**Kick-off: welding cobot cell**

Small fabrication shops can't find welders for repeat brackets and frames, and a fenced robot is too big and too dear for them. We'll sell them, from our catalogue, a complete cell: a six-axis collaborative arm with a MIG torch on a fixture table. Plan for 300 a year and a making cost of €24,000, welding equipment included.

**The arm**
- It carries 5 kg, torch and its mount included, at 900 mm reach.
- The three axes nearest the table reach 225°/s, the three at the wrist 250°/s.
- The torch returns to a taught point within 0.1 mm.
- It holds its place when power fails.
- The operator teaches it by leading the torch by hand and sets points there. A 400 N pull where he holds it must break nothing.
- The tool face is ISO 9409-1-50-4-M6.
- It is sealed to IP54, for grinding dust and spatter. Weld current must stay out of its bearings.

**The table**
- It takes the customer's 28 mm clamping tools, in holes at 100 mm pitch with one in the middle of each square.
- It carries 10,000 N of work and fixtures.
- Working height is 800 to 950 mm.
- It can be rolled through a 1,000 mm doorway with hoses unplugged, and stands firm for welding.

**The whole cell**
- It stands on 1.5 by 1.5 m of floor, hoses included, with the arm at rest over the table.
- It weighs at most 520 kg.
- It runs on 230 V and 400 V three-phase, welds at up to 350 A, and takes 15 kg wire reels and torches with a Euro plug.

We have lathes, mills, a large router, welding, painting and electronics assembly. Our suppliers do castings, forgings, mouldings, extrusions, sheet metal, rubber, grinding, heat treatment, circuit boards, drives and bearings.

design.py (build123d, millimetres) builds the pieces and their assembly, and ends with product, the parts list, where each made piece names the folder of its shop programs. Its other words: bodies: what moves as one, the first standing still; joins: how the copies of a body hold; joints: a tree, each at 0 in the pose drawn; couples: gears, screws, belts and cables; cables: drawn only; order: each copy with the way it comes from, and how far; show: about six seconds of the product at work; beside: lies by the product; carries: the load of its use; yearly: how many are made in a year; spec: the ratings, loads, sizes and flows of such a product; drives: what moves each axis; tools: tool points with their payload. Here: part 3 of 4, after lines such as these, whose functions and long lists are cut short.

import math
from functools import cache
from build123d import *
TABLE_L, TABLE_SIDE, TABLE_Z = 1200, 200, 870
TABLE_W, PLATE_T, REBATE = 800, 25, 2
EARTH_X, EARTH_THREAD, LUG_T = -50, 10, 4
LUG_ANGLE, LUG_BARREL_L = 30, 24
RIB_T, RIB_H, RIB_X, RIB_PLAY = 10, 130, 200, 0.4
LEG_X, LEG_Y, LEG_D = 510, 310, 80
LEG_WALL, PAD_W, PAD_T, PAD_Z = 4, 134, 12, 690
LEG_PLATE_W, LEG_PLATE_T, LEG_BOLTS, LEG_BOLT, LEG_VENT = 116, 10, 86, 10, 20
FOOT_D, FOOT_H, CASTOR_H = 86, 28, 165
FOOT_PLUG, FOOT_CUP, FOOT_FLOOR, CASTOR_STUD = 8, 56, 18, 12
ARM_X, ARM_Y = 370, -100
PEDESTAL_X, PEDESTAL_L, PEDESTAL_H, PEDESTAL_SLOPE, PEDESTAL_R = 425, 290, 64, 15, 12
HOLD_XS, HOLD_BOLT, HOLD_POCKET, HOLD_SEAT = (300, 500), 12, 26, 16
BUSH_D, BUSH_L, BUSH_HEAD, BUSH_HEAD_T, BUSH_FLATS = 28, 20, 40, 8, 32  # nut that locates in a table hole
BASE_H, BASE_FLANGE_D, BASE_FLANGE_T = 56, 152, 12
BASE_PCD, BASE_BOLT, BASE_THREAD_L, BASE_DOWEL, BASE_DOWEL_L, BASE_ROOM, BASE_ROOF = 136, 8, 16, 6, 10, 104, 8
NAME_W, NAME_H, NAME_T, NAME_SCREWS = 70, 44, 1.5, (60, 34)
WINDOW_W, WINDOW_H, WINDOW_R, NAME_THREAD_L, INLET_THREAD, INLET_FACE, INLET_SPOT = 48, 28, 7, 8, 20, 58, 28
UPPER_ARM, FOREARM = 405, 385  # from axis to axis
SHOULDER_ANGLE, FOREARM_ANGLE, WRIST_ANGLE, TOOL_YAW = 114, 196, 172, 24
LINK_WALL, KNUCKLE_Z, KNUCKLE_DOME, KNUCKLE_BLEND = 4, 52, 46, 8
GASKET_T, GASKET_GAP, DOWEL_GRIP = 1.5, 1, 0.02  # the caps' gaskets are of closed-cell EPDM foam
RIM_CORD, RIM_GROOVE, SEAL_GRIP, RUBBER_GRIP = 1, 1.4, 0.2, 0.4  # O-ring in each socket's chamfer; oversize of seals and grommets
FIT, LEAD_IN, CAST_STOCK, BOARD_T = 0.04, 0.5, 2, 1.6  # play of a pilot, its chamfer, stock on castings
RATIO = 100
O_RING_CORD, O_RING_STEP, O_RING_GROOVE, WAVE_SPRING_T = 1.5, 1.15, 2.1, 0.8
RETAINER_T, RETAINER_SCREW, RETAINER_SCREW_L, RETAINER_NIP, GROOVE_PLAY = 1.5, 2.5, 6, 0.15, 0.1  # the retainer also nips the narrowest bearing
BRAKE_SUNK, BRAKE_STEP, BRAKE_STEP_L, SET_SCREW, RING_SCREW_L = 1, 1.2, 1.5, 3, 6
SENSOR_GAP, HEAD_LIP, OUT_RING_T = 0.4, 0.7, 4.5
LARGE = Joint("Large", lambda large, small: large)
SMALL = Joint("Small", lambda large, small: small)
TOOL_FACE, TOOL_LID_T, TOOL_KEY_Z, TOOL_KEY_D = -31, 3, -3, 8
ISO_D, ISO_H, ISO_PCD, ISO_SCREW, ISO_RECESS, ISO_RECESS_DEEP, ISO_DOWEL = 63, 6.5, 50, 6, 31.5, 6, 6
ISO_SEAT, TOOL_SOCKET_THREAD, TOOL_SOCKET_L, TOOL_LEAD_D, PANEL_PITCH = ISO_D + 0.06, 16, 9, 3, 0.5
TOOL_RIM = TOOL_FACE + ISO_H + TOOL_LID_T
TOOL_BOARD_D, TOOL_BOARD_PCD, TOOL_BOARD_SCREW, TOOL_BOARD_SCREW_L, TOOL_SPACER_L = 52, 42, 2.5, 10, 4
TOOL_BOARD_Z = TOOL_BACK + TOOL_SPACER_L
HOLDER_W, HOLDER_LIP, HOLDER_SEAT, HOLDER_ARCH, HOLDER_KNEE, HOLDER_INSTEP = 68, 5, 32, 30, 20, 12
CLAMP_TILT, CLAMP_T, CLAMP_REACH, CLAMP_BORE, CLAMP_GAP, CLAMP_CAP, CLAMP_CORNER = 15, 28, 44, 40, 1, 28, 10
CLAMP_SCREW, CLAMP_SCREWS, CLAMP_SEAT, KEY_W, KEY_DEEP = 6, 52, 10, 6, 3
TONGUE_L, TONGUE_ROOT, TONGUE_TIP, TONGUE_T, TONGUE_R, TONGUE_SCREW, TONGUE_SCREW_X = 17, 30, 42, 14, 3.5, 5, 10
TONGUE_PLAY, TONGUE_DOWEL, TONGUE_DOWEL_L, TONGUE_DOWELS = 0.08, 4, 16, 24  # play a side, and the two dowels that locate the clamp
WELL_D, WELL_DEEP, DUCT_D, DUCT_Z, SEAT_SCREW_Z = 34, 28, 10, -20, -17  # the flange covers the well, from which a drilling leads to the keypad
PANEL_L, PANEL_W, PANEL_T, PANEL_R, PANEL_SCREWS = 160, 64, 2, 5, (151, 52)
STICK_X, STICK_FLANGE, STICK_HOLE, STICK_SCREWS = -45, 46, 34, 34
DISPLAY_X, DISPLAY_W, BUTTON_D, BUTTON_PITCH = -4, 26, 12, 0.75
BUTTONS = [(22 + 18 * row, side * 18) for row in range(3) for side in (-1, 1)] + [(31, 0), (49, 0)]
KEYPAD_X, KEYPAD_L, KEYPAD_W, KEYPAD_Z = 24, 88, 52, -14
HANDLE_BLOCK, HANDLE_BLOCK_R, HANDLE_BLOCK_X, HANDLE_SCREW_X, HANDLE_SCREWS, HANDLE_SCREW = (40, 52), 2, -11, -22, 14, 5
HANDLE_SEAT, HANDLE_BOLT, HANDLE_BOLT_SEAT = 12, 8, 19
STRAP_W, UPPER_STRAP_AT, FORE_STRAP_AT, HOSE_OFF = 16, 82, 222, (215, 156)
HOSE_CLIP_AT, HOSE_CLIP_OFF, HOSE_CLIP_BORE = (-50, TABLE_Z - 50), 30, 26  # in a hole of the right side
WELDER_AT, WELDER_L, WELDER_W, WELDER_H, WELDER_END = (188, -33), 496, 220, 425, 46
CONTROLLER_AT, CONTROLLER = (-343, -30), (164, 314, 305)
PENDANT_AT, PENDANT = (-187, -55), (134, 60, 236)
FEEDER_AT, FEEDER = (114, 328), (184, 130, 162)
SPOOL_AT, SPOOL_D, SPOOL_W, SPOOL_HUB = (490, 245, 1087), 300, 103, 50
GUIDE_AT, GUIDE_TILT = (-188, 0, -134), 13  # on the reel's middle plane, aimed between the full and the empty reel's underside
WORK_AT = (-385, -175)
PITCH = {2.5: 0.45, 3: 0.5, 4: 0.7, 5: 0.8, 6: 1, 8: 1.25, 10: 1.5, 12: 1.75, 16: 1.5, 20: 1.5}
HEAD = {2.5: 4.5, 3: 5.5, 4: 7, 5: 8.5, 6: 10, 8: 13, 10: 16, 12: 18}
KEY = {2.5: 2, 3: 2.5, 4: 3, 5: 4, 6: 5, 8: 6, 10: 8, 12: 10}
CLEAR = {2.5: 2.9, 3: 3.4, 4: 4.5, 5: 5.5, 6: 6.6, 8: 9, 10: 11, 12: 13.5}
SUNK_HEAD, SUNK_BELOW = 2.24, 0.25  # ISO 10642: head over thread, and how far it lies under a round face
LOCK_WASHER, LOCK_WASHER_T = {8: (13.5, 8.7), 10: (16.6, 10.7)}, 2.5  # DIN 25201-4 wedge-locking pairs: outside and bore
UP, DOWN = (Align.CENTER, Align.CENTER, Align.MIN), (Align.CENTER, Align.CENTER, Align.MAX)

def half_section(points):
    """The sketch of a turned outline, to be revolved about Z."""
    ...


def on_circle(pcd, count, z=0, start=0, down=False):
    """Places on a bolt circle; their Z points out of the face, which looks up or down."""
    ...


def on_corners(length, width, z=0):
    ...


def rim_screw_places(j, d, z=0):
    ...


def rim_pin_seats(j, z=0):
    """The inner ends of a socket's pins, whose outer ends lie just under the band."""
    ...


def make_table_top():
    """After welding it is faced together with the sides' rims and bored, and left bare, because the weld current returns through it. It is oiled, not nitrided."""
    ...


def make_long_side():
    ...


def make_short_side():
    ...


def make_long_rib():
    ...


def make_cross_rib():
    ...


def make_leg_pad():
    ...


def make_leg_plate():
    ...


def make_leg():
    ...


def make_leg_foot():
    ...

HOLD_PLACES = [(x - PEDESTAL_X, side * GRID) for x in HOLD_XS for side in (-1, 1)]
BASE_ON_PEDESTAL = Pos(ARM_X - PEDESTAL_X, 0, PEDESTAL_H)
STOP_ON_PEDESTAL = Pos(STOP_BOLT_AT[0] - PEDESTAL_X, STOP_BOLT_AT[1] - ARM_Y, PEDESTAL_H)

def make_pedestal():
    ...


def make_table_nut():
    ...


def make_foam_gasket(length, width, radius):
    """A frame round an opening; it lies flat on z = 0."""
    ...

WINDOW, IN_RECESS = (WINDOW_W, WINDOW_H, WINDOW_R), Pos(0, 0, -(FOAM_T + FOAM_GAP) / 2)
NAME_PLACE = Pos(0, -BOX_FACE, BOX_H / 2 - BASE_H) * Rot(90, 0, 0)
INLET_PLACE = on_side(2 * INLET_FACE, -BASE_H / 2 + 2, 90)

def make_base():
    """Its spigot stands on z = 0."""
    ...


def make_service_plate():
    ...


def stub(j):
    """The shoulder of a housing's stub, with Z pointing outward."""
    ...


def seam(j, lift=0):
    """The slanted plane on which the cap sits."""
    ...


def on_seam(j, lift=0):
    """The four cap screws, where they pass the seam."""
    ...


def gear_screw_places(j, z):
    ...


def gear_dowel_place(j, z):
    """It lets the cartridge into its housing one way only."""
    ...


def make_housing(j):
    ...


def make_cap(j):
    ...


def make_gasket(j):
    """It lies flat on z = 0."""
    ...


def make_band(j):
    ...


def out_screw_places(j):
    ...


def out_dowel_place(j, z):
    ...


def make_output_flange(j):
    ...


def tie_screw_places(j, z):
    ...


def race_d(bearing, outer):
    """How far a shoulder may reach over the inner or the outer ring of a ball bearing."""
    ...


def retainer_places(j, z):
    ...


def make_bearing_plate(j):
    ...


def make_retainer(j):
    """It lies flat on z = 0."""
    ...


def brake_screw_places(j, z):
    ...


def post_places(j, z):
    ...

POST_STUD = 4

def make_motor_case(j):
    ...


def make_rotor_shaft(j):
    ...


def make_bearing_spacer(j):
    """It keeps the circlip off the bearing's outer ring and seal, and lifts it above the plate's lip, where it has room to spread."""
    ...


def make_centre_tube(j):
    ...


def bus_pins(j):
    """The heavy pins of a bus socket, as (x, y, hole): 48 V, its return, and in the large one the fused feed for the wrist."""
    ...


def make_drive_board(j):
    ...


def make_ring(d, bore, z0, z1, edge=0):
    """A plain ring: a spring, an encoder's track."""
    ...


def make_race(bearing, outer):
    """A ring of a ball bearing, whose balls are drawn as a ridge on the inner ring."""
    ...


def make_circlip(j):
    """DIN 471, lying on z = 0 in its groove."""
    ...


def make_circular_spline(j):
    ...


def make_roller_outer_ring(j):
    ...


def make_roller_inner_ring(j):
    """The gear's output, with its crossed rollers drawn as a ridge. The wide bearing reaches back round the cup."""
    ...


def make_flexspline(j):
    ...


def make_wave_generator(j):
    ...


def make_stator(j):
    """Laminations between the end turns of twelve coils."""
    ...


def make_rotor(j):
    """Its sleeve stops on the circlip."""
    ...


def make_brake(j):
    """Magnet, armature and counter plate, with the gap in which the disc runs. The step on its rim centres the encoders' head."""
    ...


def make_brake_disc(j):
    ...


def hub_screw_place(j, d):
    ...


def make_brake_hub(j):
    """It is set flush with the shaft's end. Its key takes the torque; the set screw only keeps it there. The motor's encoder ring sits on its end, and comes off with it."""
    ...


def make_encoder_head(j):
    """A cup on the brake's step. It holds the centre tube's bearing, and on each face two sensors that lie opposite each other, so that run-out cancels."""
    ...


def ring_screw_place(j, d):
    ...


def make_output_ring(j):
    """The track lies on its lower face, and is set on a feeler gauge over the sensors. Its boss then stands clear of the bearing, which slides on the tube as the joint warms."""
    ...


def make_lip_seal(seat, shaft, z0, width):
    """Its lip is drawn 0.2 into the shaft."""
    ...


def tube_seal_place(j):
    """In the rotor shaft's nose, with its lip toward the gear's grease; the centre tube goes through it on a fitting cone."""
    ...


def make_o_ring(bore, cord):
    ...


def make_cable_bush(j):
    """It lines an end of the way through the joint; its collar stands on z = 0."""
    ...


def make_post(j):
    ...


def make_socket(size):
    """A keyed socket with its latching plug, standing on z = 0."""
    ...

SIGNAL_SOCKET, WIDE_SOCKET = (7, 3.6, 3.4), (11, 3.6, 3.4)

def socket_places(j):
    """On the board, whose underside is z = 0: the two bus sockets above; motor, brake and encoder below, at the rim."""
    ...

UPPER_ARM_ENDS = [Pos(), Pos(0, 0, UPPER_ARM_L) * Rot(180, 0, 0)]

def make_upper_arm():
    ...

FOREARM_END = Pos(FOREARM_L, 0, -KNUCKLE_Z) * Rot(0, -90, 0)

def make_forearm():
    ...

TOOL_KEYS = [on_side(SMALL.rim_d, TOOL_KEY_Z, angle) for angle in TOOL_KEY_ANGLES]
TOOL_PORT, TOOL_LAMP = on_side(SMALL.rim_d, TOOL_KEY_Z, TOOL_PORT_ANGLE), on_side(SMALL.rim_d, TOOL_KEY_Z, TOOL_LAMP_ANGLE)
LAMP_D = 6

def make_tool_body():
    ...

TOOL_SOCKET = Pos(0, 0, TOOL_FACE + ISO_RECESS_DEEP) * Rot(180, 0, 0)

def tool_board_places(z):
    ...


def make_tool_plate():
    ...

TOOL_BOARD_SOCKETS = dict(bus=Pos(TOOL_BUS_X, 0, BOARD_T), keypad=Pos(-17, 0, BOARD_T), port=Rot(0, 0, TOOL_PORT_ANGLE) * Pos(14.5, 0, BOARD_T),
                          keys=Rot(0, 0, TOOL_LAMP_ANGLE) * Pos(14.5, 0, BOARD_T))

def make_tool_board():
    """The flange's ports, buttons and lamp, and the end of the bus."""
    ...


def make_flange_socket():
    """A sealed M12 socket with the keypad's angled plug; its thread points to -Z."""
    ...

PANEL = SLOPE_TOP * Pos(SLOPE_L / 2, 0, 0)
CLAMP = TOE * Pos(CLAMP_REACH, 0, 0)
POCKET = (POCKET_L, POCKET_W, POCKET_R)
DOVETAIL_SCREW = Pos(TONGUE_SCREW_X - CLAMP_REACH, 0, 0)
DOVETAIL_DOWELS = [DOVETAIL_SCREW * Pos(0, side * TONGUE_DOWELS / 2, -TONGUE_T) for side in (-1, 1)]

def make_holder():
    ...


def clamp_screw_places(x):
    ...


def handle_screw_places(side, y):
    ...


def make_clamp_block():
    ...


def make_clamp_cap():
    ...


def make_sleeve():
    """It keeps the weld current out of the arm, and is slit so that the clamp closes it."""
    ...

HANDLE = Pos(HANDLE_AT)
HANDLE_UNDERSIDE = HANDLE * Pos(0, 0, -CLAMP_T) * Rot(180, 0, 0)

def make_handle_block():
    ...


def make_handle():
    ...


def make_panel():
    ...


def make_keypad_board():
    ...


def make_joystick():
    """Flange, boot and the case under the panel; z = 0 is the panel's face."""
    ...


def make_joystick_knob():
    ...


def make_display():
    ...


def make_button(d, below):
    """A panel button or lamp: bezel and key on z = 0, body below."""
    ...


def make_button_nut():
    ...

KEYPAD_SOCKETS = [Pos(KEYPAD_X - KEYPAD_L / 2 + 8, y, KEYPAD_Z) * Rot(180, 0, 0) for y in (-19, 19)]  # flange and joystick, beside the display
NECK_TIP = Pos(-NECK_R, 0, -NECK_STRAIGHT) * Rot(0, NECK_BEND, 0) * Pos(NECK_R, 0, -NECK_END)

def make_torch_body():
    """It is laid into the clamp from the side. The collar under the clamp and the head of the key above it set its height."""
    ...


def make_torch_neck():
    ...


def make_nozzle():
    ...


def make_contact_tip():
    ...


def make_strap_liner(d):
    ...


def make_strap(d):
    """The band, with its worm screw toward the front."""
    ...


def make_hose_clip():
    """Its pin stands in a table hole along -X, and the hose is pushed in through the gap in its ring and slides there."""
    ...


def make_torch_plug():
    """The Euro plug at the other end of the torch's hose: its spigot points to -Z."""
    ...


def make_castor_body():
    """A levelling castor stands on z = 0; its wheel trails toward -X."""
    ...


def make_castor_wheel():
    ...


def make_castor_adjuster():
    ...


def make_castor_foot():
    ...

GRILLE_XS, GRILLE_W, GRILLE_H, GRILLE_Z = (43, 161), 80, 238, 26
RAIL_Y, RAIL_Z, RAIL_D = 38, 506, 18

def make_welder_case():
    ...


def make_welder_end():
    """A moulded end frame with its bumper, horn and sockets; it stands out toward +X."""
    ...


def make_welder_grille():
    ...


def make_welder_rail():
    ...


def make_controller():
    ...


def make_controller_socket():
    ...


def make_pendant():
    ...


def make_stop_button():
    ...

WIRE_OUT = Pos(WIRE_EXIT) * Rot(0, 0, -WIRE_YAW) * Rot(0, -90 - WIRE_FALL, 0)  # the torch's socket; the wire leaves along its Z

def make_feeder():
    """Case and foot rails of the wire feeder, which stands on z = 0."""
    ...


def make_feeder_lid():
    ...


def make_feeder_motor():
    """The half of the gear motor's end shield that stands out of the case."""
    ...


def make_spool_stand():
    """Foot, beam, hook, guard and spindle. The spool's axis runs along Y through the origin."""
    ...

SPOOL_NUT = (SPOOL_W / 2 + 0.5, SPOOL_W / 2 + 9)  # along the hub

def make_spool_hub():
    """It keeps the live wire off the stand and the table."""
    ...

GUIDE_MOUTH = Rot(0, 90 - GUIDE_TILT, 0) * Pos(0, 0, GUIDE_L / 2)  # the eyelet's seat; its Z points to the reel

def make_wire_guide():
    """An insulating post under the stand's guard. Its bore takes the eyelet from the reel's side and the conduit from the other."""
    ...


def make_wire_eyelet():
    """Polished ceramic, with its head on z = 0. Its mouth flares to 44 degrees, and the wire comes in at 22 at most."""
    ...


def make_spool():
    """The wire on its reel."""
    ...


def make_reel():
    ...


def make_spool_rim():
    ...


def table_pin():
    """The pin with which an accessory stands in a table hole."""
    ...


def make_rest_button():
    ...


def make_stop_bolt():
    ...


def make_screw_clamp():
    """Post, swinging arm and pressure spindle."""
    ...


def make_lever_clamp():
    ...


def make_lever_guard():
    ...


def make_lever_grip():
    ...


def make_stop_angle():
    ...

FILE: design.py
@cache
def make_toggle_clamp():
    with BuildPart() as clamp:
        Box(44, 40, 6, align=UP)
        table_pin()
        with Locations((-12, 0, 0), (12, 0, 0)):
            Box(12, 16, 96, align=UP)
        with Locations((0, 0, 92)):
            Box(44, 20, 26)
        with Locations((-50, 0, 80)):
            Box(72, 12, 10)
        with Locations((-78, 0, 0)):
            Cylinder(4, 90, align=UP)
            Cone(9, 6, 10, align=UP)
    return clamp.part


@cache
def make_toggle_grip():
    with BuildPart() as grip:
        with BuildSketch(Plane.XZ.offset(8)) as side:
            Polygon((-16, 42), (26, 42), (26, 72), (-34, 72), align=None)
            fillet(side.vertices(), 4)
        extrude(amount=14)
    return grip.part


WORK_PLATE, WORK_TUBE, WORK_TUBE_X = (130, 110, 8), (45, 82), 38


@cache
def make_work_plate():
    """A bracket that is being welded: its sole with an upright web."""
    with BuildPart() as work:
        Box(*WORK_PLATE, align=UP)
        with Locations((-25, 15, 0)):
            Box(80, 8, 68, align=UP)
    return work.part


@cache
def make_work_tube():
    width, height = WORK_TUBE
    with BuildPart() as tube:
        with BuildSketch():
            RectangleRounded(width, width, 5)
            RectangleRounded(width - 6, width - 6, 2, mode=Mode.SUBTRACT)
        extrude(amount=height)
    return tube.part


# ================================================================ Standard parts
def key_socket(z, across, depth):
    with BuildSketch(Plane.XY.offset(z)) as socket:
        RegularPolygon(across / 2, 6, major_radius=False)
    extrude(socket.sketch, -depth, mode=Mode.SUBTRACT)


@cache
def make_cap_screw(d, length):
    """ISO 4762."""
    with BuildPart() as screw:
        revolve(half_section([(0, -length), (d, -length, 0.12 * d), (d, 0), (HEAD[d], 0), (HEAD[d], d, 0.09 * d), (0, d)]), Axis.Z)
        key_socket(d, KEY[d], 0.55 * d)
    return screw.part


@cache
def make_sunk_screw(d, length):
    """ISO 10642."""
    head = SUNK_HEAD * d
    with BuildPart() as screw:
        revolve(half_section([(0, -length), (d, -length, 0.1 * d), (d, (d - head) / 2), (head, 0), (0, 0)]), Axis.Z)
        key_socket(0, KEY[d] - 0.5, 0.44 * d)
    return screw.part


@cache
def make_button_screw(d, length):
    """ISO 7380."""
    with BuildPart() as screw:
        revolve(half_section([(0, -length), (d, -length, 0.12 * d), (d, 0), (1.9 * d, 0), (1.9 * d, 0.08 * d), (1.6 * d, 0.33 * d), (0.9 * d, 0.55 * d), (0, 0.55 * d)]), Axis.Z)
        key_socket(0.55 * d, KEY[d] - 0.5, 0.33 * d)
    return screw.part


@cache
def make_set_screw(d, length):
    """ISO 4026."""
    with BuildPart() as screw:
        revolve(half_section([(0, -length), (d, -length, 0.12 * d), (d, 0), (0, 0)]), Axis.Z)
        key_socket(0, d / 2, d / 2)
    return screw.part


@cache
def make_dowel(d, length):
    """ISO 2338."""
    return make_ring(d, 0, 0, length, 0.1 * d)


@cache
def make_lock_washer(thread):
    """DIN 25201-4. It locks a screw that clamps too little metal to stretch, and lengthens its grip. The glued pair is drawn as one ring."""
    return make_ring(*LOCK_WASHER[thread], 0, LOCK_WASHER_T)


LUG_BARREL = Pos(0, -20, 7) * Rot(90 - LUG_ANGLE, 0, 0)


@cache
def make_earth_lug():
    """Its barrel is angled, and holds the lead clear of the side's holes and edges."""
    with BuildPart() as lug:
        with BuildSketch():
            SlotCenterPoint((0, -8), (0, 0), 22)
            Circle(CLEAR[EARTH_THREAD] / 2, mode=Mode.SUBTRACT)
        extrude(amount=LUG_T)
        with Locations(LUG_BARREL):
            Cylinder(7, LUG_BARREL_L, align=UP)
    return lug.part


@cache
def make_inlet():
    """The arm's M23 socket with its plug; the thread points to -Z."""
    with BuildPart() as inlet:
        revolve(half_section([(0, -8), (INLET_THREAD, -8), (INLET_THREAD, 0), (26, 0), (26, 4), (23, 4), (23, 10), (27, 10), (27, 26, 1), (22, 26), (18, 46), (0, 46)]), Axis.Z)
    return inlet.part


# ================================================================ Where everything stands
PEDESTAL = Pos(PEDESTAL_X, ARM_Y, TABLE_Z)
BASE = PEDESTAL * BASE_ON_PEDESTAL * Pos(0, 0, BASE_H)
# Each joint has two places on one axis: that of its output flange, and that of its housing.
OUT_1 = BASE
CASE_1 = OUT_1 * Rot(0, 0, -90)
OUT_2 = CASE_1 * stub(LARGE)
CASE_2 = OUT_2 * Rot(0, 0, SHOULDER_ANGLE + 90)
UPPER = CASE_2 * stub(LARGE)
CASE_3 = CASE_2 * Pos(UPPER_ARM, 0, 0) * Rot(0, 0, 180)
OUT_3 = CASE_3 * Rot(0, 0, FOREARM_ANGLE - SHOULDER_ANGLE - 180)
CASE_4 = OUT_3 * Pos(FOREARM, 0, SMALL.stub_z - KNUCKLE_Z) * Rot(0, 180, 0)
OUT_4 = CASE_4 * Rot(0, 0, FOREARM_ANGLE - WRIST_ANGLE + 180)
CASE_5 = OUT_4 * stub(SMALL).inverse()
OUT_5 = CASE_5 * Rot(0, 0, -90)
CASE_6 = OUT_5 * stub(SMALL).inverse()
OUT_6 = CASE_6 * Rot(0, 0, 180 + TOOL_YAW)
HOLDER = OUT_6 * Pos(0, 0, TOOL_FACE)
TORCH, KEYS = HOLDER * CLAMP, HOLDER * PANEL

L, S = LARGE, SMALL
L_CASES, L_OUTS = [CASE_1, CASE_2, CASE_3], [OUT_1, OUT_2, OUT_3]
S_CASES, S_OUTS = [CASE_4, CASE_5, CASE_6], [OUT_4, OUT_5, OUT_6]
L_RIMS = L_OUTS + [UPPER * end for end in UPPER_ARM_ENDS]
S_RIMS = [OUT_4, OUT_5, OUT_3 * FOREARM_END]
L_SOCKETS, S_SOCKETS = L_RIMS, S_RIMS + [OUT_6 * Pos(0, 0, TOOL_RIM)]
UPPER_STRAP = UPPER * Pos(0, 0, UPPER_STRAP_AT) * Rot(0, 0, -63.5)
FORE_STRAP = OUT_3 * Pos(FORE_STRAP_AT, 0, -KNUCKLE_Z) * Rot(0, 90, 0) * Rot(0, 0, -95)
UPPER_STRAP_D, FORE_STRAP_D = 86, 60.8
HOSE_TIES = [strap * Pos(off, 0, 0) for strap, off in zip((UPPER_STRAP, FORE_STRAP), HOSE_OFF)]

SIDE_Z = TABLE_Z - TABLE_SIDE / 2
EARTH = Pos(-EARTH_X, TABLE_W / 2 - PLATE_T, SIDE_Z) * Rot(90, 0, 0)  # inside the rear side
LEGS = on_corners(2 * LEG_X, 2 * LEG_Y)
CASTORS = [leg * Rot(0, 0, 20 if leg.position.Y < 0 else 0) for leg in LEGS]
WELDER, CONTROL, STOP_BOX = Pos(WELDER_AT), Pos(CONTROLLER_AT), Pos(PENDANT_AT)
CONTROL_FRONT = CONTROL * Pos(0, 2 - CONTROLLER[1] / 2, 0) * Rot(90, 0, 0)
FEED, SPOOL, WORK = Pos(*FEEDER_AT, TABLE_Z), Pos(SPOOL_AT), Pos(*WORK_AT, TABLE_Z)
EYELET = SPOOL * Pos(GUIDE_AT) * GUIDE_MOUTH
HOSE_CLIP = Pos(TABLE_L / 2, *HOSE_CLIP_AT)
TOOL_BOARD = OUT_6 * Pos(0, 0, TOOL_BOARD_Z)


def hole(x, y, turn=0):
    return Pos(x, y, TABLE_Z) * Rot(0, 0, turn)


def each(frames, places):
    return [frame * place for frame in frames for place in places]


def sockets(j, cases, *names):
    return each(cases, [Pos(0, 0, j.board_z) * socket_places(j)[name] for name in names])


if __name__ == "__main__":
    assembly = Compound(children=[
        Pos(0, 0, TABLE_Z) * make_table_top(),  # Table top-1
        *[Rot(0, 0, turn) * Pos(0, -TABLE_W / 2, SIDE_Z) * Rot(90, 0, 0) * make_long_side() for turn in (0, 180)],  # Long side
        *[Rot(0, 0, turn) * Pos(0, -TABLE_L / 2, SIDE_Z) * Rot(90, 0, 0) * make_short_side() for turn in (90, 270)],  # Short side
        Pos(0, RIB_T / 2, TABLE_Z - PLATE_T) * Rot(90, 0, 0) * make_long_rib(),  # Long rib-1
        *[Pos(x - RIB_T / 2, 0, TABLE_Z - PLATE_T) * Rot(0, 0, 90) * Rot(90, 0, 0) * make_cross_rib() for x in (-RIB_X, RIB_X)],  # Cross rib
        *[at * Pos(0, 0, PAD_Z) * make_leg_pad() for at in LEGS],  # Leg pad
        *[at * Pos(0, 0, PAD_Z - LEG_PLATE_T) * make_leg_plate() for at in LEGS],  # Leg plate
        *[at * Pos(0, 0, CASTOR_H + FOOT_H) * make_leg() for at in LEGS],  # Leg
        *[at * Pos(0, 0, CASTOR_H) * make_leg_foot() for at in LEGS],  # Leg foot
        *[at * Rot(180, 0, 0) * make_cap_screw(LEG_BOLT, 20) for at in each(LEGS, on_corners(LEG_BOLTS, LEG_BOLTS, PAD_Z - LEG_PLATE_T))],  # Leg screw
        EARTH * make_earth_lug(),  # Earth lug-1
        EARTH * Pos(0, 0, LUG_T) * make_lock_washer(EARTH_THREAD),  # Earth lock washer-1
        EARTH * Pos(0, 0, LUG_T + LOCK_WASHER_T) * make_cap_screw(EARTH_THREAD, 20),  # Earth screw-1
        *[at * make_castor_body() for at in CASTORS],  # Castor body
        *[at * Pos(-82, 0, 54) * make_castor_wheel() for at in CASTORS],  # Castor wheel
        *[at * Pos(15, 0, 0) * make_castor_adjuster() for at in CASTORS],  # Castor adjuster
        *[at * Pos(15, 0, 0) * make_castor_foot() for at in CASTORS],  # Castor foot
        PEDESTAL * make_pedestal(),  # Pedestal-1
        *[PEDESTAL * Pos(x, y, -PLATE_T - BUSH_HEAD_T) * make_table_nut() for x, y in HOLD_PLACES],  # Table nut
        *[PEDESTAL * Pos(x, y, HOLD_SEAT) * make_cap_screw(HOLD_BOLT, 45) for x, y in HOLD_PLACES],  # Pedestal screw
        BASE * make_base(),  # Base-1
        *[BASE * at * make_dowel(BASE_DOWEL, 16) for at in on_circle(BASE_PCD, 2, -BASE_H - 9)],  # Base dowel
        *[BASE * at * make_cap_screw(BASE_BOLT, 25) for at in on_circle(BASE_PCD, 4, BASE_FLANGE_T - BASE_H, 45)],  # Base screw
        BASE * NAME_PLACE * IN_RECESS * make_foam_gasket(*WINDOW),  # Service gasket-1
        BASE * NAME_PLACE * make_service_plate(),  # Service plate-1
        *[BASE * NAME_PLACE * at * make_button_screw(3, 8) for at in on_corners(*NAME_SCREWS, NAME_T)],  # Service plate screw
        BASE * INLET_PLACE * make_inlet(),  # Base connector-1
        UPPER * make_upper_arm(),  # Upper arm-1
        OUT_3 * make_forearm(),  # Forearm-1
        *[at * make_housing(L) for at in L_CASES],  # Large housing
        *[at * make_cap(L) for at in L_CASES],  # Large cap
        *[at * Location(seam(L, (GASKET_GAP - GASKET_T) / 2)) * make_gasket(L) for at in L_CASES],  # Large gasket
        *[at * make_cap_screw(L.cap_screw, L.cap_screw_l) for at in each(L_CASES, on_seam(L, GASKET_GAP + L.cap_seat))],  # Large cap screw
        *[at * make_output_flange(L) for at in L_OUTS],  # Large output flange
        *[at * Pos(0, 0, 0.4 * RIM_CORD) * make_o_ring(L.spigot_d, RIM_CORD) for at in L_SOCKETS],  # Large rim O-ring
        *[at * make_band(L) for at in L_RIMS],  # Large band
        *[at * make_sunk_screw(L.rim_screw, L.rim_screw_l) for at in each(L_RIMS, rim_screw_places(L, L.band_seat))],  # Large rim screw
        *[at * make_dowel(L.rim_pin, L.rim_pin_l) for at in each(L_SOCKETS, rim_pin_seats(L))],  # Large rim pin
        *[at * make_lock_washer(L.out_screw) for at in each(L_OUTS, out_screw_places(L))],  # Large output lock washer
        *[at * Pos(0, 0, LOCK_WASHER_T) * make_cap_screw(L.out_screw, L.out_screw_l) for at in each(L_OUTS, out_screw_places(L))],  # Large output screw
        *[at * make_dowel(L.out_dowel, L.out_dowel_l) for at in each(L_OUTS, out_dowel_place(L, L.face + L.out_dowel_l / 2))],  # Large output dowel
        *[at * make_lip_seal(L.seal_d, L.skirt_d, L.front + 0.5, L.seal_w) for at in L_CASES],  # Large output seal
        *[at * make_circular_spline(L) for at in L_CASES],  # Large circular spline
        *[at * make_roller_outer_ring(L) for at in L_CASES],  # Large roller outer ring
        *[at * make_roller_inner_ring(L) for at in L_OUTS],  # Large roller inner ring
        *[at * make_flexspline(L) for at in L_OUTS],  # Large flexspline
        *[at * make_wave_generator(L) for at in L_CASES],  # Large wave generator
        *[at * make_cap_screw(L.small_screw, 2 * L.hub_t) for at in each(L_CASES, on_circle(L.hub_pcd, L.hub_screws, L.hub_z - L.hub_t, down=True))],  # Large hub screw
        *[at * make_cap_screw(L.gear_screw, L.gear_screw_l) for at in each(L_CASES, gear_screw_places(L, L.gear_seat))],  # Large gear screw

        *[at * make_dowel(L.gear_dowel, L.gear_dowel_l) for at in each(L_CASES, gear_dowel_place(L, L.ledge + L.gear_dowel_in))],  # Large gear dowel
        *[at * make_sunk_screw(L.tie_screw, L.tie_screw_l) for at in each(L_CASES, tie_screw_places(L, L.ledge))],  # Large tie screw
        *[at * Pos(0, 0, L.gear_end - O_RING_STEP / 2) * make_o_ring(L.o_ring, O_RING_CORD) for at in L_CASES],  # Large O-ring
        *[at * make_bearing_plate(L) for at in L_CASES],  # Large bearing plate
        *[at * Pos(0, 0, L.front_z - RETAINER_T) * make_retainer(L) for at in L_CASES],  # Large retainer
        *[at * make_cap_screw(RETAINER_SCREW, RETAINER_SCREW_L) for at in each(L_CASES, retainer_places(L, L.front_z - RETAINER_T))],  # Large retainer screw
        *[at * make_motor_case(L) for at in L_CASES],  # Large motor case
        *[at * make_stator(L) for at in L_CASES],  # Large stator
        *[at * make_rotor(L) for at in L_CASES],  # Large rotor
        *[at * make_rotor_shaft(L) for at in L_CASES],  # Large rotor shaft
        *[at * Pos(0, 0, L.front_z) * make_race(L.front_bearing, True) for at in L_CASES],  # Large front outer ring
        *[at * Pos(0, 0, L.front_z) * make_race(L.front_bearing, False) for at in L_CASES],  # Large front inner ring
        *[at * Pos(0, 0, L.front_end) * make_bearing_spacer(L) for at in L_CASES],  # Large bearing spacer
        *[at * Pos(0, 0, L.clip_z) * make_circlip(L) for at in L_CASES],  # Large circlip
        *[at * Pos(0, 0, L.rear_z) * make_race(L.rear_bearing, True) for at in L_CASES],  # Large rear outer ring
        *[at * Pos(0, 0, L.rear_z) * make_race(L.rear_bearing, False) for at in L_CASES],  # Large rear inner ring
        *[at * Pos(0, 0, L.rear_z + L.rear_bearing[2]) * make_ring(L.rear_bearing[1] - 0.3, race_d(L.rear_bearing, True), 0, WAVE_SPRING_T) for at in L_CASES],  # Large wave spring
        *[at * make_centre_tube(L) for at in L_OUTS],  # Large centre tube
        *[at * make_cable_bush(L) for at in each(L_OUTS, [Pos(0, 0, L.face - 4) * Rot(180, 0, 0), Pos(0, 0, L.tube_end)])],  # Large cable bush
        *[at * tube_seal_place(L) * make_lip_seal(L.tube_seal[0], L.tube_d, 0, L.tube_seal[1]) for at in L_CASES],  # Large tube seal
        *[at * make_brake(L) for at in L_CASES],  # Large brake
        *[at * make_brake_disc(L) for at in L_CASES],  # Large brake disc
        *[at * make_brake_hub(L) for at in L_CASES],  # Large brake hub
        *[at * hub_screw_place(L, L.rear_bearing[0] - 0.1 + 2 * SET_SCREW) * make_set_screw(SET_SCREW, SET_SCREW) for at in L_CASES],  # Large set screw
        *[at * make_ring(L.ring_d, L.hub_square + FIT, L.ring_z, L.shaft_end) for at in L_CASES],  # Large motor encoder ring
        *[at * make_output_ring(L) for at in L_OUTS],  # Large output encoder ring
        *[at * ring_screw_place(L, L.tube_d + 2 * RING_SCREW_L) * make_set_screw(SET_SCREW, RING_SCREW_L) for at in L_OUTS],  # Large ring screw
        *[at * make_encoder_head(L) for at in L_CASES],  # Large encoder head
        *[at * Pos(0, 0, L.head_z + HEAD_LIP) * make_race(L.tube_bearing, True) for at in L_CASES],  # Large tube outer ring
        *[at * Pos(0, 0, L.head_z + HEAD_LIP) * make_race(L.tube_bearing, False) for at in L_OUTS],  # Large tube inner ring
        *[at * make_cap_screw(L.small_screw, L.brake_screw_l) for at in each(L_CASES, brake_screw_places(L, L.head_end))],  # Large brake screw
        *[at * make_post(L) for at in each(L_CASES, post_places(L, L.case_end))],  # Large board post
        *[at * Pos(0, 0, L.board_z) * make_drive_board(L) for at in L_CASES],  # Large drive board
        *[at * make_cap_screw(L.small_screw, 6) for at in each(L_CASES, post_places(L, L.board_z + BOARD_T))],  # Large board screw
        *[at * make_socket(L.bus_socket) for at in sockets(L, L_CASES, "tube", "stub")],  # Large bus socket
        *[at * make_socket(L.motor_socket) for at in sockets(L, L_CASES, "motor")],  # Large motor socket
        *[at * make_socket(SIGNAL_SOCKET) for at in sockets(L, L_CASES, "brake")],  # Large signal socket
        *[at * make_socket(WIDE_SOCKET) for at in sockets(L, L_CASES, "encoder")],  # Large encoder socket
        *[at * make_housing(S) for at in S_CASES],  # Small housing
        *[at * make_cap(S) for at in S_CASES],  # Small cap
        *[at * Location(seam(S, (GASKET_GAP - GASKET_T) / 2)) * make_gasket(S) for at in S_CASES],  # Small gasket
        *[at * make_cap_screw(S.cap_screw, S.cap_screw_l) for at in each(S_CASES, on_seam(S, GASKET_GAP + S.cap_seat))],  # Small cap screw
        *[at * make_output_flange(S) for at in S_OUTS[:2]],  # Small output flange
        *[at * Pos(0, 0, 0.4 * RIM_CORD) * make_o_ring(S.spigot_d, RIM_CORD) for at in S_SOCKETS],  # Small rim O-ring
        *[at * make_band(S) for at in S_RIMS],  # Small band
        *[at * make_sunk_screw(S.rim_screw, S.rim_screw_l) for at in each(S_RIMS, rim_screw_places(S, S.band_seat))],  # Small rim screw
        *[at * make_dowel(S.rim_pin, S.rim_pin_l) for at in each(S_SOCKETS, rim_pin_seats(S))],  # Small rim pin
        *[at * make_cap_screw(S.out_screw, S.out_screw_l) for at in each(S_OUTS, out_screw_places(S))],  # Small output screw
        *[at * make_dowel(S.out_dowel, S.out_dowel_l) for at in each(S_OUTS, out_dowel_place(S, S.face + S.out_dowel_l / 2))],  # Small output dowel
        *[at * make_lip_seal(S.seal_d, S.skirt_d, S.front + 0.5, S.seal_w) for at in S_CASES],  # Small output seal
        *[at * make_circular_spline(S) for at in S_CASES],  # Small circular spline
        *[at * make_roller_outer_ring(S) for at in S_CASES],  # Small roller outer ring
        *[at * make_roller_inner_ring(S) for at in S_OUTS],  # Small roller inner ring
        *[at * make_flexspline(S) for at in S_OUTS],  # Small flexspline
        *[at * make_wave_generator(S) for at in S_CASES],  # Small wave generator
        *[at * make_cap_screw(S.small_screw, 2 * S.hub_t) for at in each(S_CASES, on_circle(S.hub_pcd, S.hub_screws, S.hub_z - S.hub_t, down=True))],  # Small hub screw
        *[at * make_cap_screw(S.gear_screw, S.gear_screw_l) for at in each(S_CASES, gear_screw_places(S, S.gear_seat))],  # Small gear screw
        *[at * make_dowel(S.gear_dowel, S.gear_dowel_l) for at in each(S_CASES, gear_dowel_place(S, S.ledge + S.gear_dowel_in))],  # Small gear dowel
        *[at * make_sunk_screw(S.tie_screw, S.tie_screw_l) for at in each(S_CASES, tie_screw_places(S, S.ledge))],  # Small tie screw
        *[at * Pos(0, 0, S.gear_end - O_RING_STEP / 2) * make_o_ring(S.o_ring, O_RING_CORD) for at in S_CASES],  # Small O-ring
        *[at * make_bearing_plate(S) for at in S_CASES],  # Small bearing plate
        *[at * Pos(0, 0, S.front_z - RETAINER_T) * make_retainer(S) for at in S_CASES],  # Small retainer
        *[at * make_cap_screw(RETAINER_SCREW, RETAINER_SCREW_L) for at in each(S_CASES, retainer_places(S, S.front_z - RETAINER_T))],  # Small retainer screw
        *[at * make_motor_case(S) for at in S_CASES],  # Small motor case
        *[at * make_stator(S) for at in S_CASES],  # Small stator
        *[at * make_rotor(S) for at in S_CASES],  # Small rotor
        *[at * make_rotor_shaft(S) for at in S_CASES],  # Small rotor shaft
        *[at * Pos(0, 0, S.front_z) * make_race(S.front_bearing, True) for at in S_CASES],  # Small front outer ring
        *[at * Pos(0, 0, S.front_z) * make_race(S.front_bearing, False) for at in S_CASES],  # Small front inner ring
        *[at * Pos(0, 0, S.front_end) * make_bearing_spacer(S) for at in S_CASES],  # Small bearing spacer
        *[at * Pos(0, 0, S.clip_z) * make_circlip(S) for at in S_CASES],  # Small circlip
        *[at * Pos(0, 0, S.rear_z) * make_race(S.rear_bearing, True) for at in S_CASES],  # Small rear outer ring
        *[at * Pos(0, 0, S.rear_z) * make_race(S.rear_bearing, False) for at in S_CASES],  # Small rear inner ring
        *[at * Pos(0, 0, S.rear_z + S.rear_bearing[2]) * make_ring(S.rear_bearing[1] - 0.3, race_d(S.rear_bearing, True), 0, WAVE_SPRING_T) for at in S_CASES],  # Small wave spring
        *[at * make_centre_tube(S) for at in S_OUTS],  # Small centre tube
        *[at * make_cable_bush(S) for at in each(S_OUTS, [Pos(0, 0, S.face - 4) * Rot(180, 0, 0), Pos(0, 0, S.tube_end)])],  # Small cable bush
        *[at * tube_seal_place(S) * make_lip_seal(S.tube_seal[0], S.tube_d, 0, S.tube_seal[1]) for at in S_CASES],  # Small tube seal
        *[at * make_brake(S) for at in S_CASES],  # Small brake
        *[at * make_brake_disc(S) for at in S_CASES],  # Small brake disc
        *[at * make_brake_hub(S) for at in S_CASES],  # Small brake hub
        *[at * hub_screw_place(S, S.rear_bearing[0] - 0.1 + 2 * SET_SCREW) * make_set_screw(SET_SCREW, SET_SCREW) for at in S_CASES],  # Small set screw
        *[at * make_ring(S.ring_d, S.hub_square + FIT, S.ring_z, S.shaft_end) for at in S_CASES],  # Small motor encoder ring
        *[at * make_output_ring(S) for at in S_OUTS],  # Small output encoder ring
        *[at * ring_screw_place(S, S.tube_d + 2 * RING_SCREW_L) * make_set_screw(SET_SCREW, RING_SCREW_L) for at in S_OUTS],  # Small ring screw
        *[at * make_encoder_head(S) for at in S_CASES],  # Small encoder head
        *[at * Pos(0, 0, S.head_z + HEAD_LIP) * make_race(S.tube_bearing, True) for at in S_CASES],  # Small tube outer ring
        *[at * Pos(0, 0, S.head_z + HEAD_LIP) * make_race(S.tube_bearing, False) for at in S_OUTS],  # Small tube inner ring
        *[at * make_cap_screw(S.small_screw, S.brake_screw_l) for at in each(S_CASES, brake_screw_places(S, S.head_end))],  # Small brake screw
        *[at * make_post(S) for at in each(S_CASES, post_places(S, S.case_end))],  # Small board post
        *[at * Pos(0, 0, S.board_z) * make_drive_board(S) for at in S_CASES],  # Small drive board
        *[at * make_cap_screw(S.small_screw, 6) for at in each(S_CASES, post_places(S, S.board_z + BOARD_T))],  # Small board screw
        *[at * make_socket(S.bus_socket) for at in sockets(S, S_CASES, "tube", "stub")],  # Small bus socket
        *[at * make_socket(S.motor_socket) for at in sockets(S, S_CASES, "motor")],  # Small motor socket
        *[at * make_socket(SIGNAL_SOCKET) for at in sockets(S, S_CASES, "brake")],  # Small signal socket
        *[at * make_socket(WIDE_SOCKET) for at in sockets(S, S_CASES, "encoder")],  # Small encoder socket
        OUT_6 * make_tool_body(),  # Tool body-1
        OUT_6 * make_tool_plate(),  # Tool plate-1
        *[OUT_6 * at * make_sunk_screw(S.rim_screw, 10) for at in rim_screw_places(S, S.rim_d, TOOL_RIM)],  # Tool plate screw
        *[OUT_6 * at * make_button(TOOL_KEY_D, 12) for at in TOOL_KEYS],  # Drag button
        OUT_6 * TOOL_PORT * make_button(TOOL_KEY_D, 14),  # Tool port-1
        OUT_6 * TOOL_LAMP * make_button(LAMP_D, 10),  # Status lamp-1
        OUT_6 * TOOL_SOCKET * make_flange_socket(),  # Flange socket-1
        TOOL_BOARD * make_tool_board(),  # Tool board-1
        *[TOOL_BOARD * at * make_ring(5, TOOL_BOARD_SCREW + 0.2, -TOOL_SPACER_L, 0) for at in tool_board_places(0)],  # Tool board spacer
        *[TOOL_BOARD * at * make_cap_screw(TOOL_BOARD_SCREW, TOOL_BOARD_SCREW_L) for at in tool_board_places(BOARD_T)],  # Tool board screw
        TOOL_BOARD * TOOL_BOARD_SOCKETS["bus"] * make_socket(S.bus_socket),  # Tool bus socket-1
        *[TOOL_BOARD * TOOL_BOARD_SOCKETS[name] * make_socket(SIGNAL_SOCKET) for name in ("keypad", "keys")],  # Tool signal socket
        TOOL_BOARD * TOOL_BOARD_SOCKETS["port"] * make_socket(WIDE_SOCKET),  # Tool port socket-1
        HOLDER * make_holder(),  # Holder-1
        HOLDER * Pos(-ISO_PCD / 2, 0, -6) * make_dowel(ISO_DOWEL, 12),  # Holder dowel-1
        *[HOLDER * at * make_cap_screw(ISO_SCREW, 25) for at in on_circle(ISO_PCD, 4, SEAT_SCREW_Z, 45, down=True)],  # Holder screw
        KEYS * IN_RECESS * make_foam_gasket(*POCKET),  # Panel gasket-1
        KEYS * make_panel(),  # Panel-1
        *[KEYS * at * make_button_screw(3, 8) for at in on_corners(*PANEL_SCREWS, PANEL_T)],  # Panel screw
        KEYS * Pos(STICK_X, 0, PANEL_T) * make_joystick(),  # Joystick-1
        KEYS * Pos(STICK_X, 0, PANEL_T) * make_joystick_knob(),  # Joystick knob-1
        *[KEYS * Pos(STICK_X, 0) * at * Rot(180, 0, 0) * make_button_screw(3, 6) for at in on_corners(STICK_SCREWS, STICK_SCREWS)],  # Joystick screw
        KEYS * Pos(DISPLAY_X, 0) * make_display(),  # Display-1
        *[KEYS * Pos(x, y, PANEL_T) * make_button(BUTTON_D, PANEL_T - KEYPAD_Z - BOARD_T) for x, y in BUTTONS],  # Teach button
        *[KEYS * Pos(x, y) * make_button_nut() for x, y in BUTTONS],  # Button nut
        KEYS * Pos(KEYPAD_X, 0, KEYPAD_Z) * make_keypad_board(),  # Keypad board-1
        *[KEYS * at * make_socket(SIGNAL_SOCKET) for at in KEYPAD_SOCKETS],  # Keypad socket
        TORCH * make_clamp_block(),  # Clamp block-1
        TORCH * DOVETAIL_SCREW * make_sunk_screw(TONGUE_SCREW, 25),  # Dovetail screw-1
        *[TORCH * at * Pos(0, 0, -TONGUE_DOWEL_L / 2) * make_dowel(TONGUE_DOWEL, TONGUE_DOWEL_L) for at in DOVETAIL_DOWELS],  # Dovetail dowel
        TORCH * make_clamp_cap(),  # Clamp cap-1
        *[TORCH * at * make_cap_screw(CLAMP_SCREW, 20) for at in clamp_screw_places(CLAMP_SEAT)],  # Clamp screw
        TORCH * make_sleeve(),  # Insulating sleeve-1
        TORCH * make_handle_block(),  # Handle block-1
        *[TORCH * at * make_cap_screw(HANDLE_SCREW, 20) for at in handle_screw_places(-1, HOLDER_W / 2 + HANDLE_SEAT)],  # Handle screw
        TORCH * HANDLE * make_handle(),  # Pull handle-1
        TORCH * HANDLE_UNDERSIDE * Pos(0, 0, HANDLE_BOLT_SEAT - CLAMP_T) * make_cap_screw(HANDLE_BOLT, 30),  # Handle bolt-1
        TORCH * make_torch_body(),  # Torch body-1
        TORCH * make_torch_neck(),  # Torch neck-1
        TORCH * NECK_TIP * make_nozzle(),  # Gas nozzle-1
        TORCH * NECK_TIP * make_contact_tip(),  # Contact tip-1
        UPPER_STRAP * make_strap_liner(UPPER_STRAP_D),  # Upper strap liner-1
        UPPER_STRAP * make_strap(UPPER_STRAP_D),  # Upper strap-1
        FORE_STRAP * make_strap_liner(FORE_STRAP_D),  # Fore strap liner-1
        FORE_STRAP * make_strap(FORE_STRAP_D),  # Fore strap-1
        HOSE_CLIP * make_hose_clip(),  # Hose clip-1
        FEED * WIRE_OUT * make_torch_plug(),  # Torch plug-1
        WELDER * make_welder_case(),  # Welder case-1
        *[WELDER * Rot(0, 0, turn) * Pos(WELDER_L / 2, 0, 0) * make_welder_end() for turn in (0, 180)],  # Welder end
        *[WELDER * Pos(x, 4 - WELDER_W / 2, GRILLE_Z) * make_welder_grille() for x in GRILLE_XS],  # Welder grille
        *[WELDER * Pos(0, y, RAIL_Z) * make_welder_rail() for y in (-RAIL_Y, RAIL_Y)],  # Welder rail
        CONTROL * make_controller(),  # Controller-1
        *[CONTROL_FRONT * Pos(-58, z, 0) * make_controller_socket() for z in (285, 247, 202, 151)],  # Controller socket
        CONTROL_FRONT * Pos(49, 283, 0) * make_ring(20, 0, 0, 5, 1.5),  # Controller lamp-1
        STOP_BOX * make_pendant(),  # Pendant-1
        STOP_BOX * Pos(10, -PENDANT[1] / 2, 208) * Rot(90, 0, 0) * make_stop_button(),  # Stop button-1
        FEED * make_feeder(),  # Feeder-1
        FEED * make_feeder_lid(),  # Feeder lid-1
        FEED * Pos(8 - FEEDER[0] / 2, -20, 144) * Rot(-90, 0, 0) * make_feeder_motor(),  # Feeder motor-1
        SPOOL * make_spool_stand(),  # Spool stand-1
        SPOOL * Rot(90, 0, 0) * make_spool_hub(),  # Spool hub-1
        SPOOL * Pos(GUIDE_AT) * make_wire_guide(),  # Wire guide-1
        EYELET * make_wire_eyelet(),  # Wire eyelet-1
        SPOOL * Rot(90, 0, 0) * make_reel(),  # Spool reel-1
        SPOOL * Rot(90, 0, 0) * make_spool(),  # Wire spool-1
        *[SPOOL * Pos(0, side * (SPOOL_W / 2 - 2.5), 0) * Rot(90, 0, 0) * make_spool_rim() for side in (-1, 1)],  # Spool rim
        SPOOL * Rot(90, 0, 0) * make_ring(SPOOL_HUB + 22, SPOOL_HUB, *SPOOL_NUT, 1),  # Spool nut-1
        hole(-550, -350) * make_rest_button(),  # Rest button-1
        PEDESTAL * STOP_ON_PEDESTAL * make_stop_bolt(),  # Stop bolt-1
        hole(-450, -250, 28) * make_screw_clamp(),  # Screw clamp-1
        hole(-350, -50) * make_lever_clamp(),  # Lever clamp-1
        hole(-350, -50) * Pos(4, 0, 0) * make_lever_guard(),  # Lever guard-1
        hole(-350, -50) * Pos(4, 0, 0) * make_lever_grip(),  # Lever grip-1
        hole(-300, 0) * make_stop_angle(),  # Stop angle-1
        hole(250, -250) * make_toggle_clamp(),  # Toggle clamp-1
        hole(250, -250) * make_toggle_grip(),  # Toggle grip-1
        WORK * make_work_plate(),  # Work plate-1
        WORK * Pos(WORK_TUBE_X, 0, WORK_PLATE[2]) * make_work_tube(),  # Work tube-1
    ])


# ================================================================ The product
BLUE, PALE, CREAM, BLACK, TABLE_GREY = "#0a6cd0 paint", "#e2e3e3 plastic", "#e9e6d6 paint", "#141414 paint", "#a9acb0 paint"
STEEL, CAST, BAR = "structural steel S355", "aluminium A356", "aluminium 6061-T6"
X, Y, Z, MINUS_Z = (1, 0, 0), (0, 1, 0), (0, 0, 1), (0, 0, -1)


class Drive:
    """One of the six axes: its size, its number among the joints of that size, and the links on its output and its housing."""

    def __init__(self, name, j, k, out_link, case_link, span):
        self.name, self.j, self.k, self.out_link, self.case_link, self.span = name, j, k, out_link, case_link, span
        self.case, self.out = (L_CASES if j is L else S_CASES)[k], (L_OUTS if j is L else S_OUTS)[k]
        self.rotor = name + " rotor"

    def __call__(self, piece):
        return self.all(piece, 1)[0]

    def all(self, piece, count):
        return copies(f"{self.j.name} {piece}", count, self.k)

    def several(self, *pieces):
        return [self(piece) for piece in pieces]


def copies(piece, count, lot=0):
    return [f"{piece}-{lot * count + n + 1}" for n in range(count)]


def point(frame, at=(0, 0, 0)):
    return [round(v, 3) for v in (frame * Pos(Vector(at))).position]


def way(frame, direction=Z):
    return [round(v, 6) for v in (frame * Pos(Vector(direction))).position - frame.position]


# The ranges are the axes' own, counted from the pose as drawn. Table, clamps and torch hose narrow them, by limits set in the controller.
ELBOW_OPEN = 90 - (FOREARM_ANGLE - SHOULDER_ANGLE)  # the elbow's range is counted from a right angle
DRIVES = [Drive("base", L, 0, "frame", "column", [-360, 360]), Drive("shoulder", L, 1, "column", "upper arm", [-360, 360]),
          Drive("elbow", L, 2, "forearm", "upper arm", [ELBOW_OPEN - 250, ELBOW_OPEN + 75]), Drive("wrist 1", S, 0, "wrist link 1", "forearm", [-360, 360]),
          Drive("wrist 2", S, 1, "wrist link 2", "wrist link 1", [-360, 360]), Drive("wrist 3", S, 2, "tool", "wrist link 2", [-360, 360])]
J1, J2, J3, J4, J5, J6 = DRIVES


# ---------------------------------------------------------------- Pieces
def made(folder, material, finish, **more):
    return {"folder": folder, "material": material, "finish": finish, **more}


def bought(name, material, finish, grams=None, **more):
    return {"bought": name, "material": material, "finish": finish, **({"grams": grams} if grams else {}), **more}


def standard(norm, d, length):
    return {"bought": f"{norm} M{d:g}x{length:g}"}


def lock_washer(thread):
    return bought(f"wedge-locking washer pair DIN 25201-4 for M{thread}", "steel", "zinc steel")


def threads(places, d, length, male=False, pitch=None):
    return [{"male": male, "d": d, "pitch": pitch or PITCH[d], "from": point(at), "to": point(at, (0, 0, -length))} for at in places]


SIGNAL_PLUG, WIDE_PLUG = "keyed signal connector, 1.25 mm pitch", "keyed signal connector, 8 poles, 1.25 mm pitch"


def joint_pieces(j):
    size, g = j.name.lower(), j.grams
    gear = f"strain wave reducer size {j.gear_size}, {RATIO}:1, with a crossed roller bearing for {j.tilt_nm} N m of tilt"
    motor = f"frameless servo motor {j.stator_d} mm, 48 V {j.watts} W"
    brake = f"spring-applied brake 48 V {j.brake_nm} N m, with keyed square hub"
    front, rear, steady = ("sealed ball bearing {}-{}, {}x{}x{}".format(name, kind, *sizes) for name, kind, sizes in (
        (j.front_name, "2RS C3", j.front_bearing), (j.rear_name, "2RS C3", j.rear_bearing), (j.tube_name, "2RS", j.tube_bearing)))
    pieces = {
        "housing": made(f"{size}_housing", CAST, BLUE),
        "cap": made(f"{size}_cap", "ABS", PALE),
        "gasket": made(f"{size}_gasket", "foam", "light grey rubber"),
        "output flange": made(f"{size}_output_flange", "aluminium 7075-T6", "aluminium"),
        "band": made(f"{size}_band", "rubber EPDM", "black rubber"),
        "bearing plate": made(f"{size}_bearing_plate", BAR, "aluminium"),
        "motor case": made(f"{size}_motor_case", BAR, "aluminium"),
        "rotor shaft": made(f"{size}_rotor_shaft", "alloy steel 42CrMo4", "steel"),
        "bearing spacer": made(f"{size}_bearing_spacer", "alloy steel 42CrMo4", "steel"),
        "centre tube": made(f"{size}_centre_tube", "alloy steel 42CrMo4", "steel"),
        "retainer": made(f"{size}_retainer", "stainless steel 304", "stainless steel"),
        "drive board": made(f"{size}_drive_board", "FR4", "green"),
        "cap screw": standard("ISO4762", j.cap_screw, j.cap_screw_l),
        "rim screw": standard("ISO10642", j.rim_screw, j.rim_screw_l),
        "output screw": standard("ISO4762", j.out_screw, j.out_screw_l),
        "hub screw": standard("ISO4762", j.small_screw, 2 * j.hub_t),
        "gear screw": standard("ISO4762", j.gear_screw, j.gear_screw_l),
        "tie screw": standard("ISO10642", j.tie_screw, j.tie_screw_l),
        "brake screw": standard("ISO4762", j.small_screw, j.brake_screw_l),
        "board screw": standard("ISO4762", j.small_screw, 6),
        "retainer screw": standard("ISO4762", RETAINER_SCREW, RETAINER_SCREW_L),
        "set screw": standard("ISO4026", SET_SCREW, SET_SCREW),
        "ring screw": standard("ISO4026", SET_SCREW, RING_SCREW_L),
        "rim pin": {"bought": f"ISO2338 {j.rim_pin}x{j.rim_pin_l}"},
        "output dowel": {"bought": f"ISO2338 {j.out_dowel}x{j.out_dowel_l}"},
        "gear dowel": {"bought": f"ISO2338 {j.gear_dowel}x{j.gear_dowel_l}"},
        "circlip": bought(f"circlip DIN 471 {j.front_bearing[0]}x{j.clip_t}", "spring steel", "blackened steel", flexible=True),
        "O-ring": {"bought": f"ORING {j.o_ring}x{O_RING_CORD}"},
        "rim O-ring": {"bought": f"ORING {j.spigot_d}x{RIM_CORD}"},
        "output seal": bought(f"radial shaft seal {j.skirt_d}x{j.seal_d}x{j.seal_w}", "rubber NBR", "black rubber"),
        "tube seal": bought(f"radial shaft seal {j.tube_d}x{j.tube_seal[0]}x{j.tube_seal[1]}", "rubber NBR", "black rubber"),
        "cable bush": bought(f"cable bush for a {j.tube_d - 2 * j.tube_wall:g} mm hole", "rubber NBR", "black rubber"),
        "circular spline": bought(gear, "steel", "steel", g["spline"], threads=threads(tie_screw_places(j, j.gear_end), j.tie_screw, j.gear_end - j.gear_z)),
        "roller outer ring": bought(gear, "steel", "blackened steel", g["bearing"]),
        "roller inner ring": bought(gear, "steel", "steel", g["output"], threads=threads(on_circle(j.out_pcd, j.out_screws, j.face, down=True), j.out_screw, j.out_w - 2)),
        "flexspline": bought(gear, "steel", "steel", g["cup"]),
        "wave generator": bought(gear, "steel", "steel", g["wave"]),
        "stator": bought(motor, "steel", "copper", g["stator"]),
        "rotor": bought(motor, "steel", "nickel", g["rotor"]),
        "front outer ring": bought(front, "steel", "steel"), "front inner ring": bought(front, "steel", "steel"),
        "rear outer ring": bought(rear, "steel", "steel"), "rear inner ring": bought(rear, "steel", "steel"),
        "tube outer ring": bought(steady, "steel", "steel"), "tube inner ring": bought(steady, "steel", "steel"),
        # The wave spring is drawn as the flat ring that it fills when it is pressed
        "wave spring": bought(f"wave spring washer for a {j.rear_bearing[1]} mm bearing seat, {j.spring_strip} thick, {j.spring_free} free", "spring steel", "steel", flexible=True),
        "brake": bought(brake, "steel", "blackened steel", g["brake"]),
        "brake disc": bought(brake, "steel", "steel", g["disc"]),
        "brake hub": bought(brake, "steel", "steel", g["hub"], threads=threads([hub_screw_place(j, j.brake_hub)], SET_SCREW, (j.brake_hub - j.rear_bearing[0]) / 2)),
        "motor encoder ring": bought(f"magnetic ring {j.ring_d} mm, incremental motor encoder", "steel", "dark grey plastic", g["ring"]),
        "output encoder ring": bought(f"magnetic ring {j.ring_d} mm on a hub, 19-bit absolute output encoder", "steel", "dark grey plastic", g["out_ring"],
                                      threads=threads([ring_screw_place(j, j.ring_d)], SET_SCREW, (j.ring_d - j.tube_d) / 2)),
        "encoder head": bought(f"dual encoder read head {j.brake_d} mm with bearing seat, two channels, 3.3 V", "aluminium", "dark green plastic", g["head"]),
        "board post": bought(f"hexagon spacer M{j.small_screw:g}x{j.post_l}, male and female", "brass", "brass",
                             threads=threads([Pos()], j.small_screw, POST_STUD, True) + threads([Pos(0, 0, j.post_l)], j.small_screw, 7)),
        "bus socket": bought(f"keyed power and bus connector, {len(bus_pins(j))} power and 4 signal poles, {j.bus_amps} A, {2 * j.bus_amps} A peak", "PA6", "black plastic"),
        "motor socket": bought(f"keyed motor connector, 3 poles, {j.plug_amps} A", "PA6", "yellow plastic"),
        "signal socket": bought(SIGNAL_PLUG, "PA6", "white plastic"),
        "encoder socket": bought(WIDE_PLUG, "PA6", "white plastic"),
    }
    return {f"{j.name} {name}": piece for name, piece in pieces.items()}


CASTOR, TORCH_UNIT, STICK = "levelling castor 150, 1500 kg", "robot MIG torch 350 A, 36 degree neck", "three-axis Hall joystick 3.3 V, sealed, with M3 inserts"
POWER, CABINET, FEED_UNIT = "MIG power source 400 V 350 A", "robot control cabinet 230 V, fused, 48 V 2000 W, with safety relay and battery", "MIG feeder 24 V, four rolls, on system 28 feet"
LEVER, TOGGLE, WIRE, HAND_UNIT = "system 28 lever clamp", "system 28 toggle clamp", "D300 reel of 1.0 mm MIG filler", "teach pendant with emergency stop"
STAND = "system 28 spool stand with insulated hub and wire guide"
HUB_END, HUB_THREAD_L = Pos(0, 0, SPOOL_NUT[1]), SPOOL_NUT[1] - SPOOL_NUT[0]
PIECES = {
    "Table top": made("table_top", STEEL, "steel"),
    "Long side": made("long_side", STEEL, TABLE_GREY),
    "Short side": made("short_side", STEEL, TABLE_GREY),
    "Long rib": made("long_rib", STEEL, BLACK),
    "Cross rib": made("cross_rib", STEEL, BLACK),
    "Leg pad": made("leg_pad", STEEL, BLACK),
    "Leg plate": made("leg_plate", STEEL, BLACK),
    "Leg": made("leg", "mild steel S235", BLACK),
    "Leg foot": made("leg_foot", "mild steel S235", BLACK),
    "Leg screw": standard("ISO4762", LEG_BOLT, 20),
    "Earth lug": bought("crimp lug 50 mm2, M10", "copper", "tin"),
    "Earth lock washer": lock_washer(EARTH_THREAD),
    "Earth screw": standard("ISO4762", EARTH_THREAD, 20),
    "Castor body": bought(CASTOR, "aluminium", CREAM, 4500, threads=threads([Pos(0, 0, CASTOR_H + 15)], CASTOR_STUD, 15, True)),
    "Castor wheel": bought(CASTOR, "PA6", "black plastic", 600),
    "Castor adjuster": bought(CASTOR, "PA6", "#b5201c plastic", 400),
    "Castor foot": bought(CASTOR, "steel", "#1a1a1a plastic", 1600),
    "Pedestal": made("pedestal", BAR, CREAM),
    "Table nut": made("table_nut", "steel C45", "blackened steel"),
    "Pedestal screw": standard("ISO4762", HOLD_BOLT, 45),
    "Base": made("base", BAR, BLUE),
    "Base dowel": {"bought": f"ISO2338 {BASE_DOWEL}x16"},
    "Base screw": standard("ISO4762", BASE_BOLT, 25),
    "Service gasket": made("service_gasket", "foam", "black rubber"),
    "Service plate": made("service_plate", "aluminium 5052-H32", "#7d8590 paint"),
    "Service plate screw": standard("ISO7380", 3, 8),
    "Base connector": bought("M23 power and bus connector 48 V 45 A, paired power contacts, with plug", "brass", "nickel", 90, threads=threads([Pos()], INLET_THREAD, 8, True)),
    "Upper arm": made("upper_arm", CAST, BLUE),
    "Forearm": made("forearm", CAST, BLUE),
    **joint_pieces(L), **joint_pieces(S),
    "Large output lock washer": lock_washer(L.out_screw),
    "Tool body": made("tool_body", BAR, "aluminium"),
    "Tool plate": made("tool_plate", "aluminium 7075-T6", "aluminium"),
    "Tool plate screw": standard("ISO10642", S.rim_screw, 10),

    "Drag button": bought("panel push button 8 mm, 24 V", "stainless steel", "dark grey plastic", 5, threads=threads([Pos()], TOOL_KEY_D, 8, True, PANEL_PITCH)),
    "Tool port": bought("M8 socket, 6 poles: four digital ports, 24 V", "brass", "nickel", 6, threads=threads([Pos()], TOOL_KEY_D, 8, True, PANEL_PITCH)),
    "Status lamp": bought("LED panel lamp 6 mm, 24 V", "brass", "green plastic", 2, threads=threads([Pos()], LAMP_D, 8, True, PANEL_PITCH)),
    "Flange socket": bought("M12 panel socket, 5 poles, 24 V 4 A, sealed, with angled plug", "brass", "nickel", 30, threads=threads([Pos()], TOOL_SOCKET_THREAD, TOOL_SOCKET_L, True)),
    "Tool board": made("tool_board", "FR4", "green"),
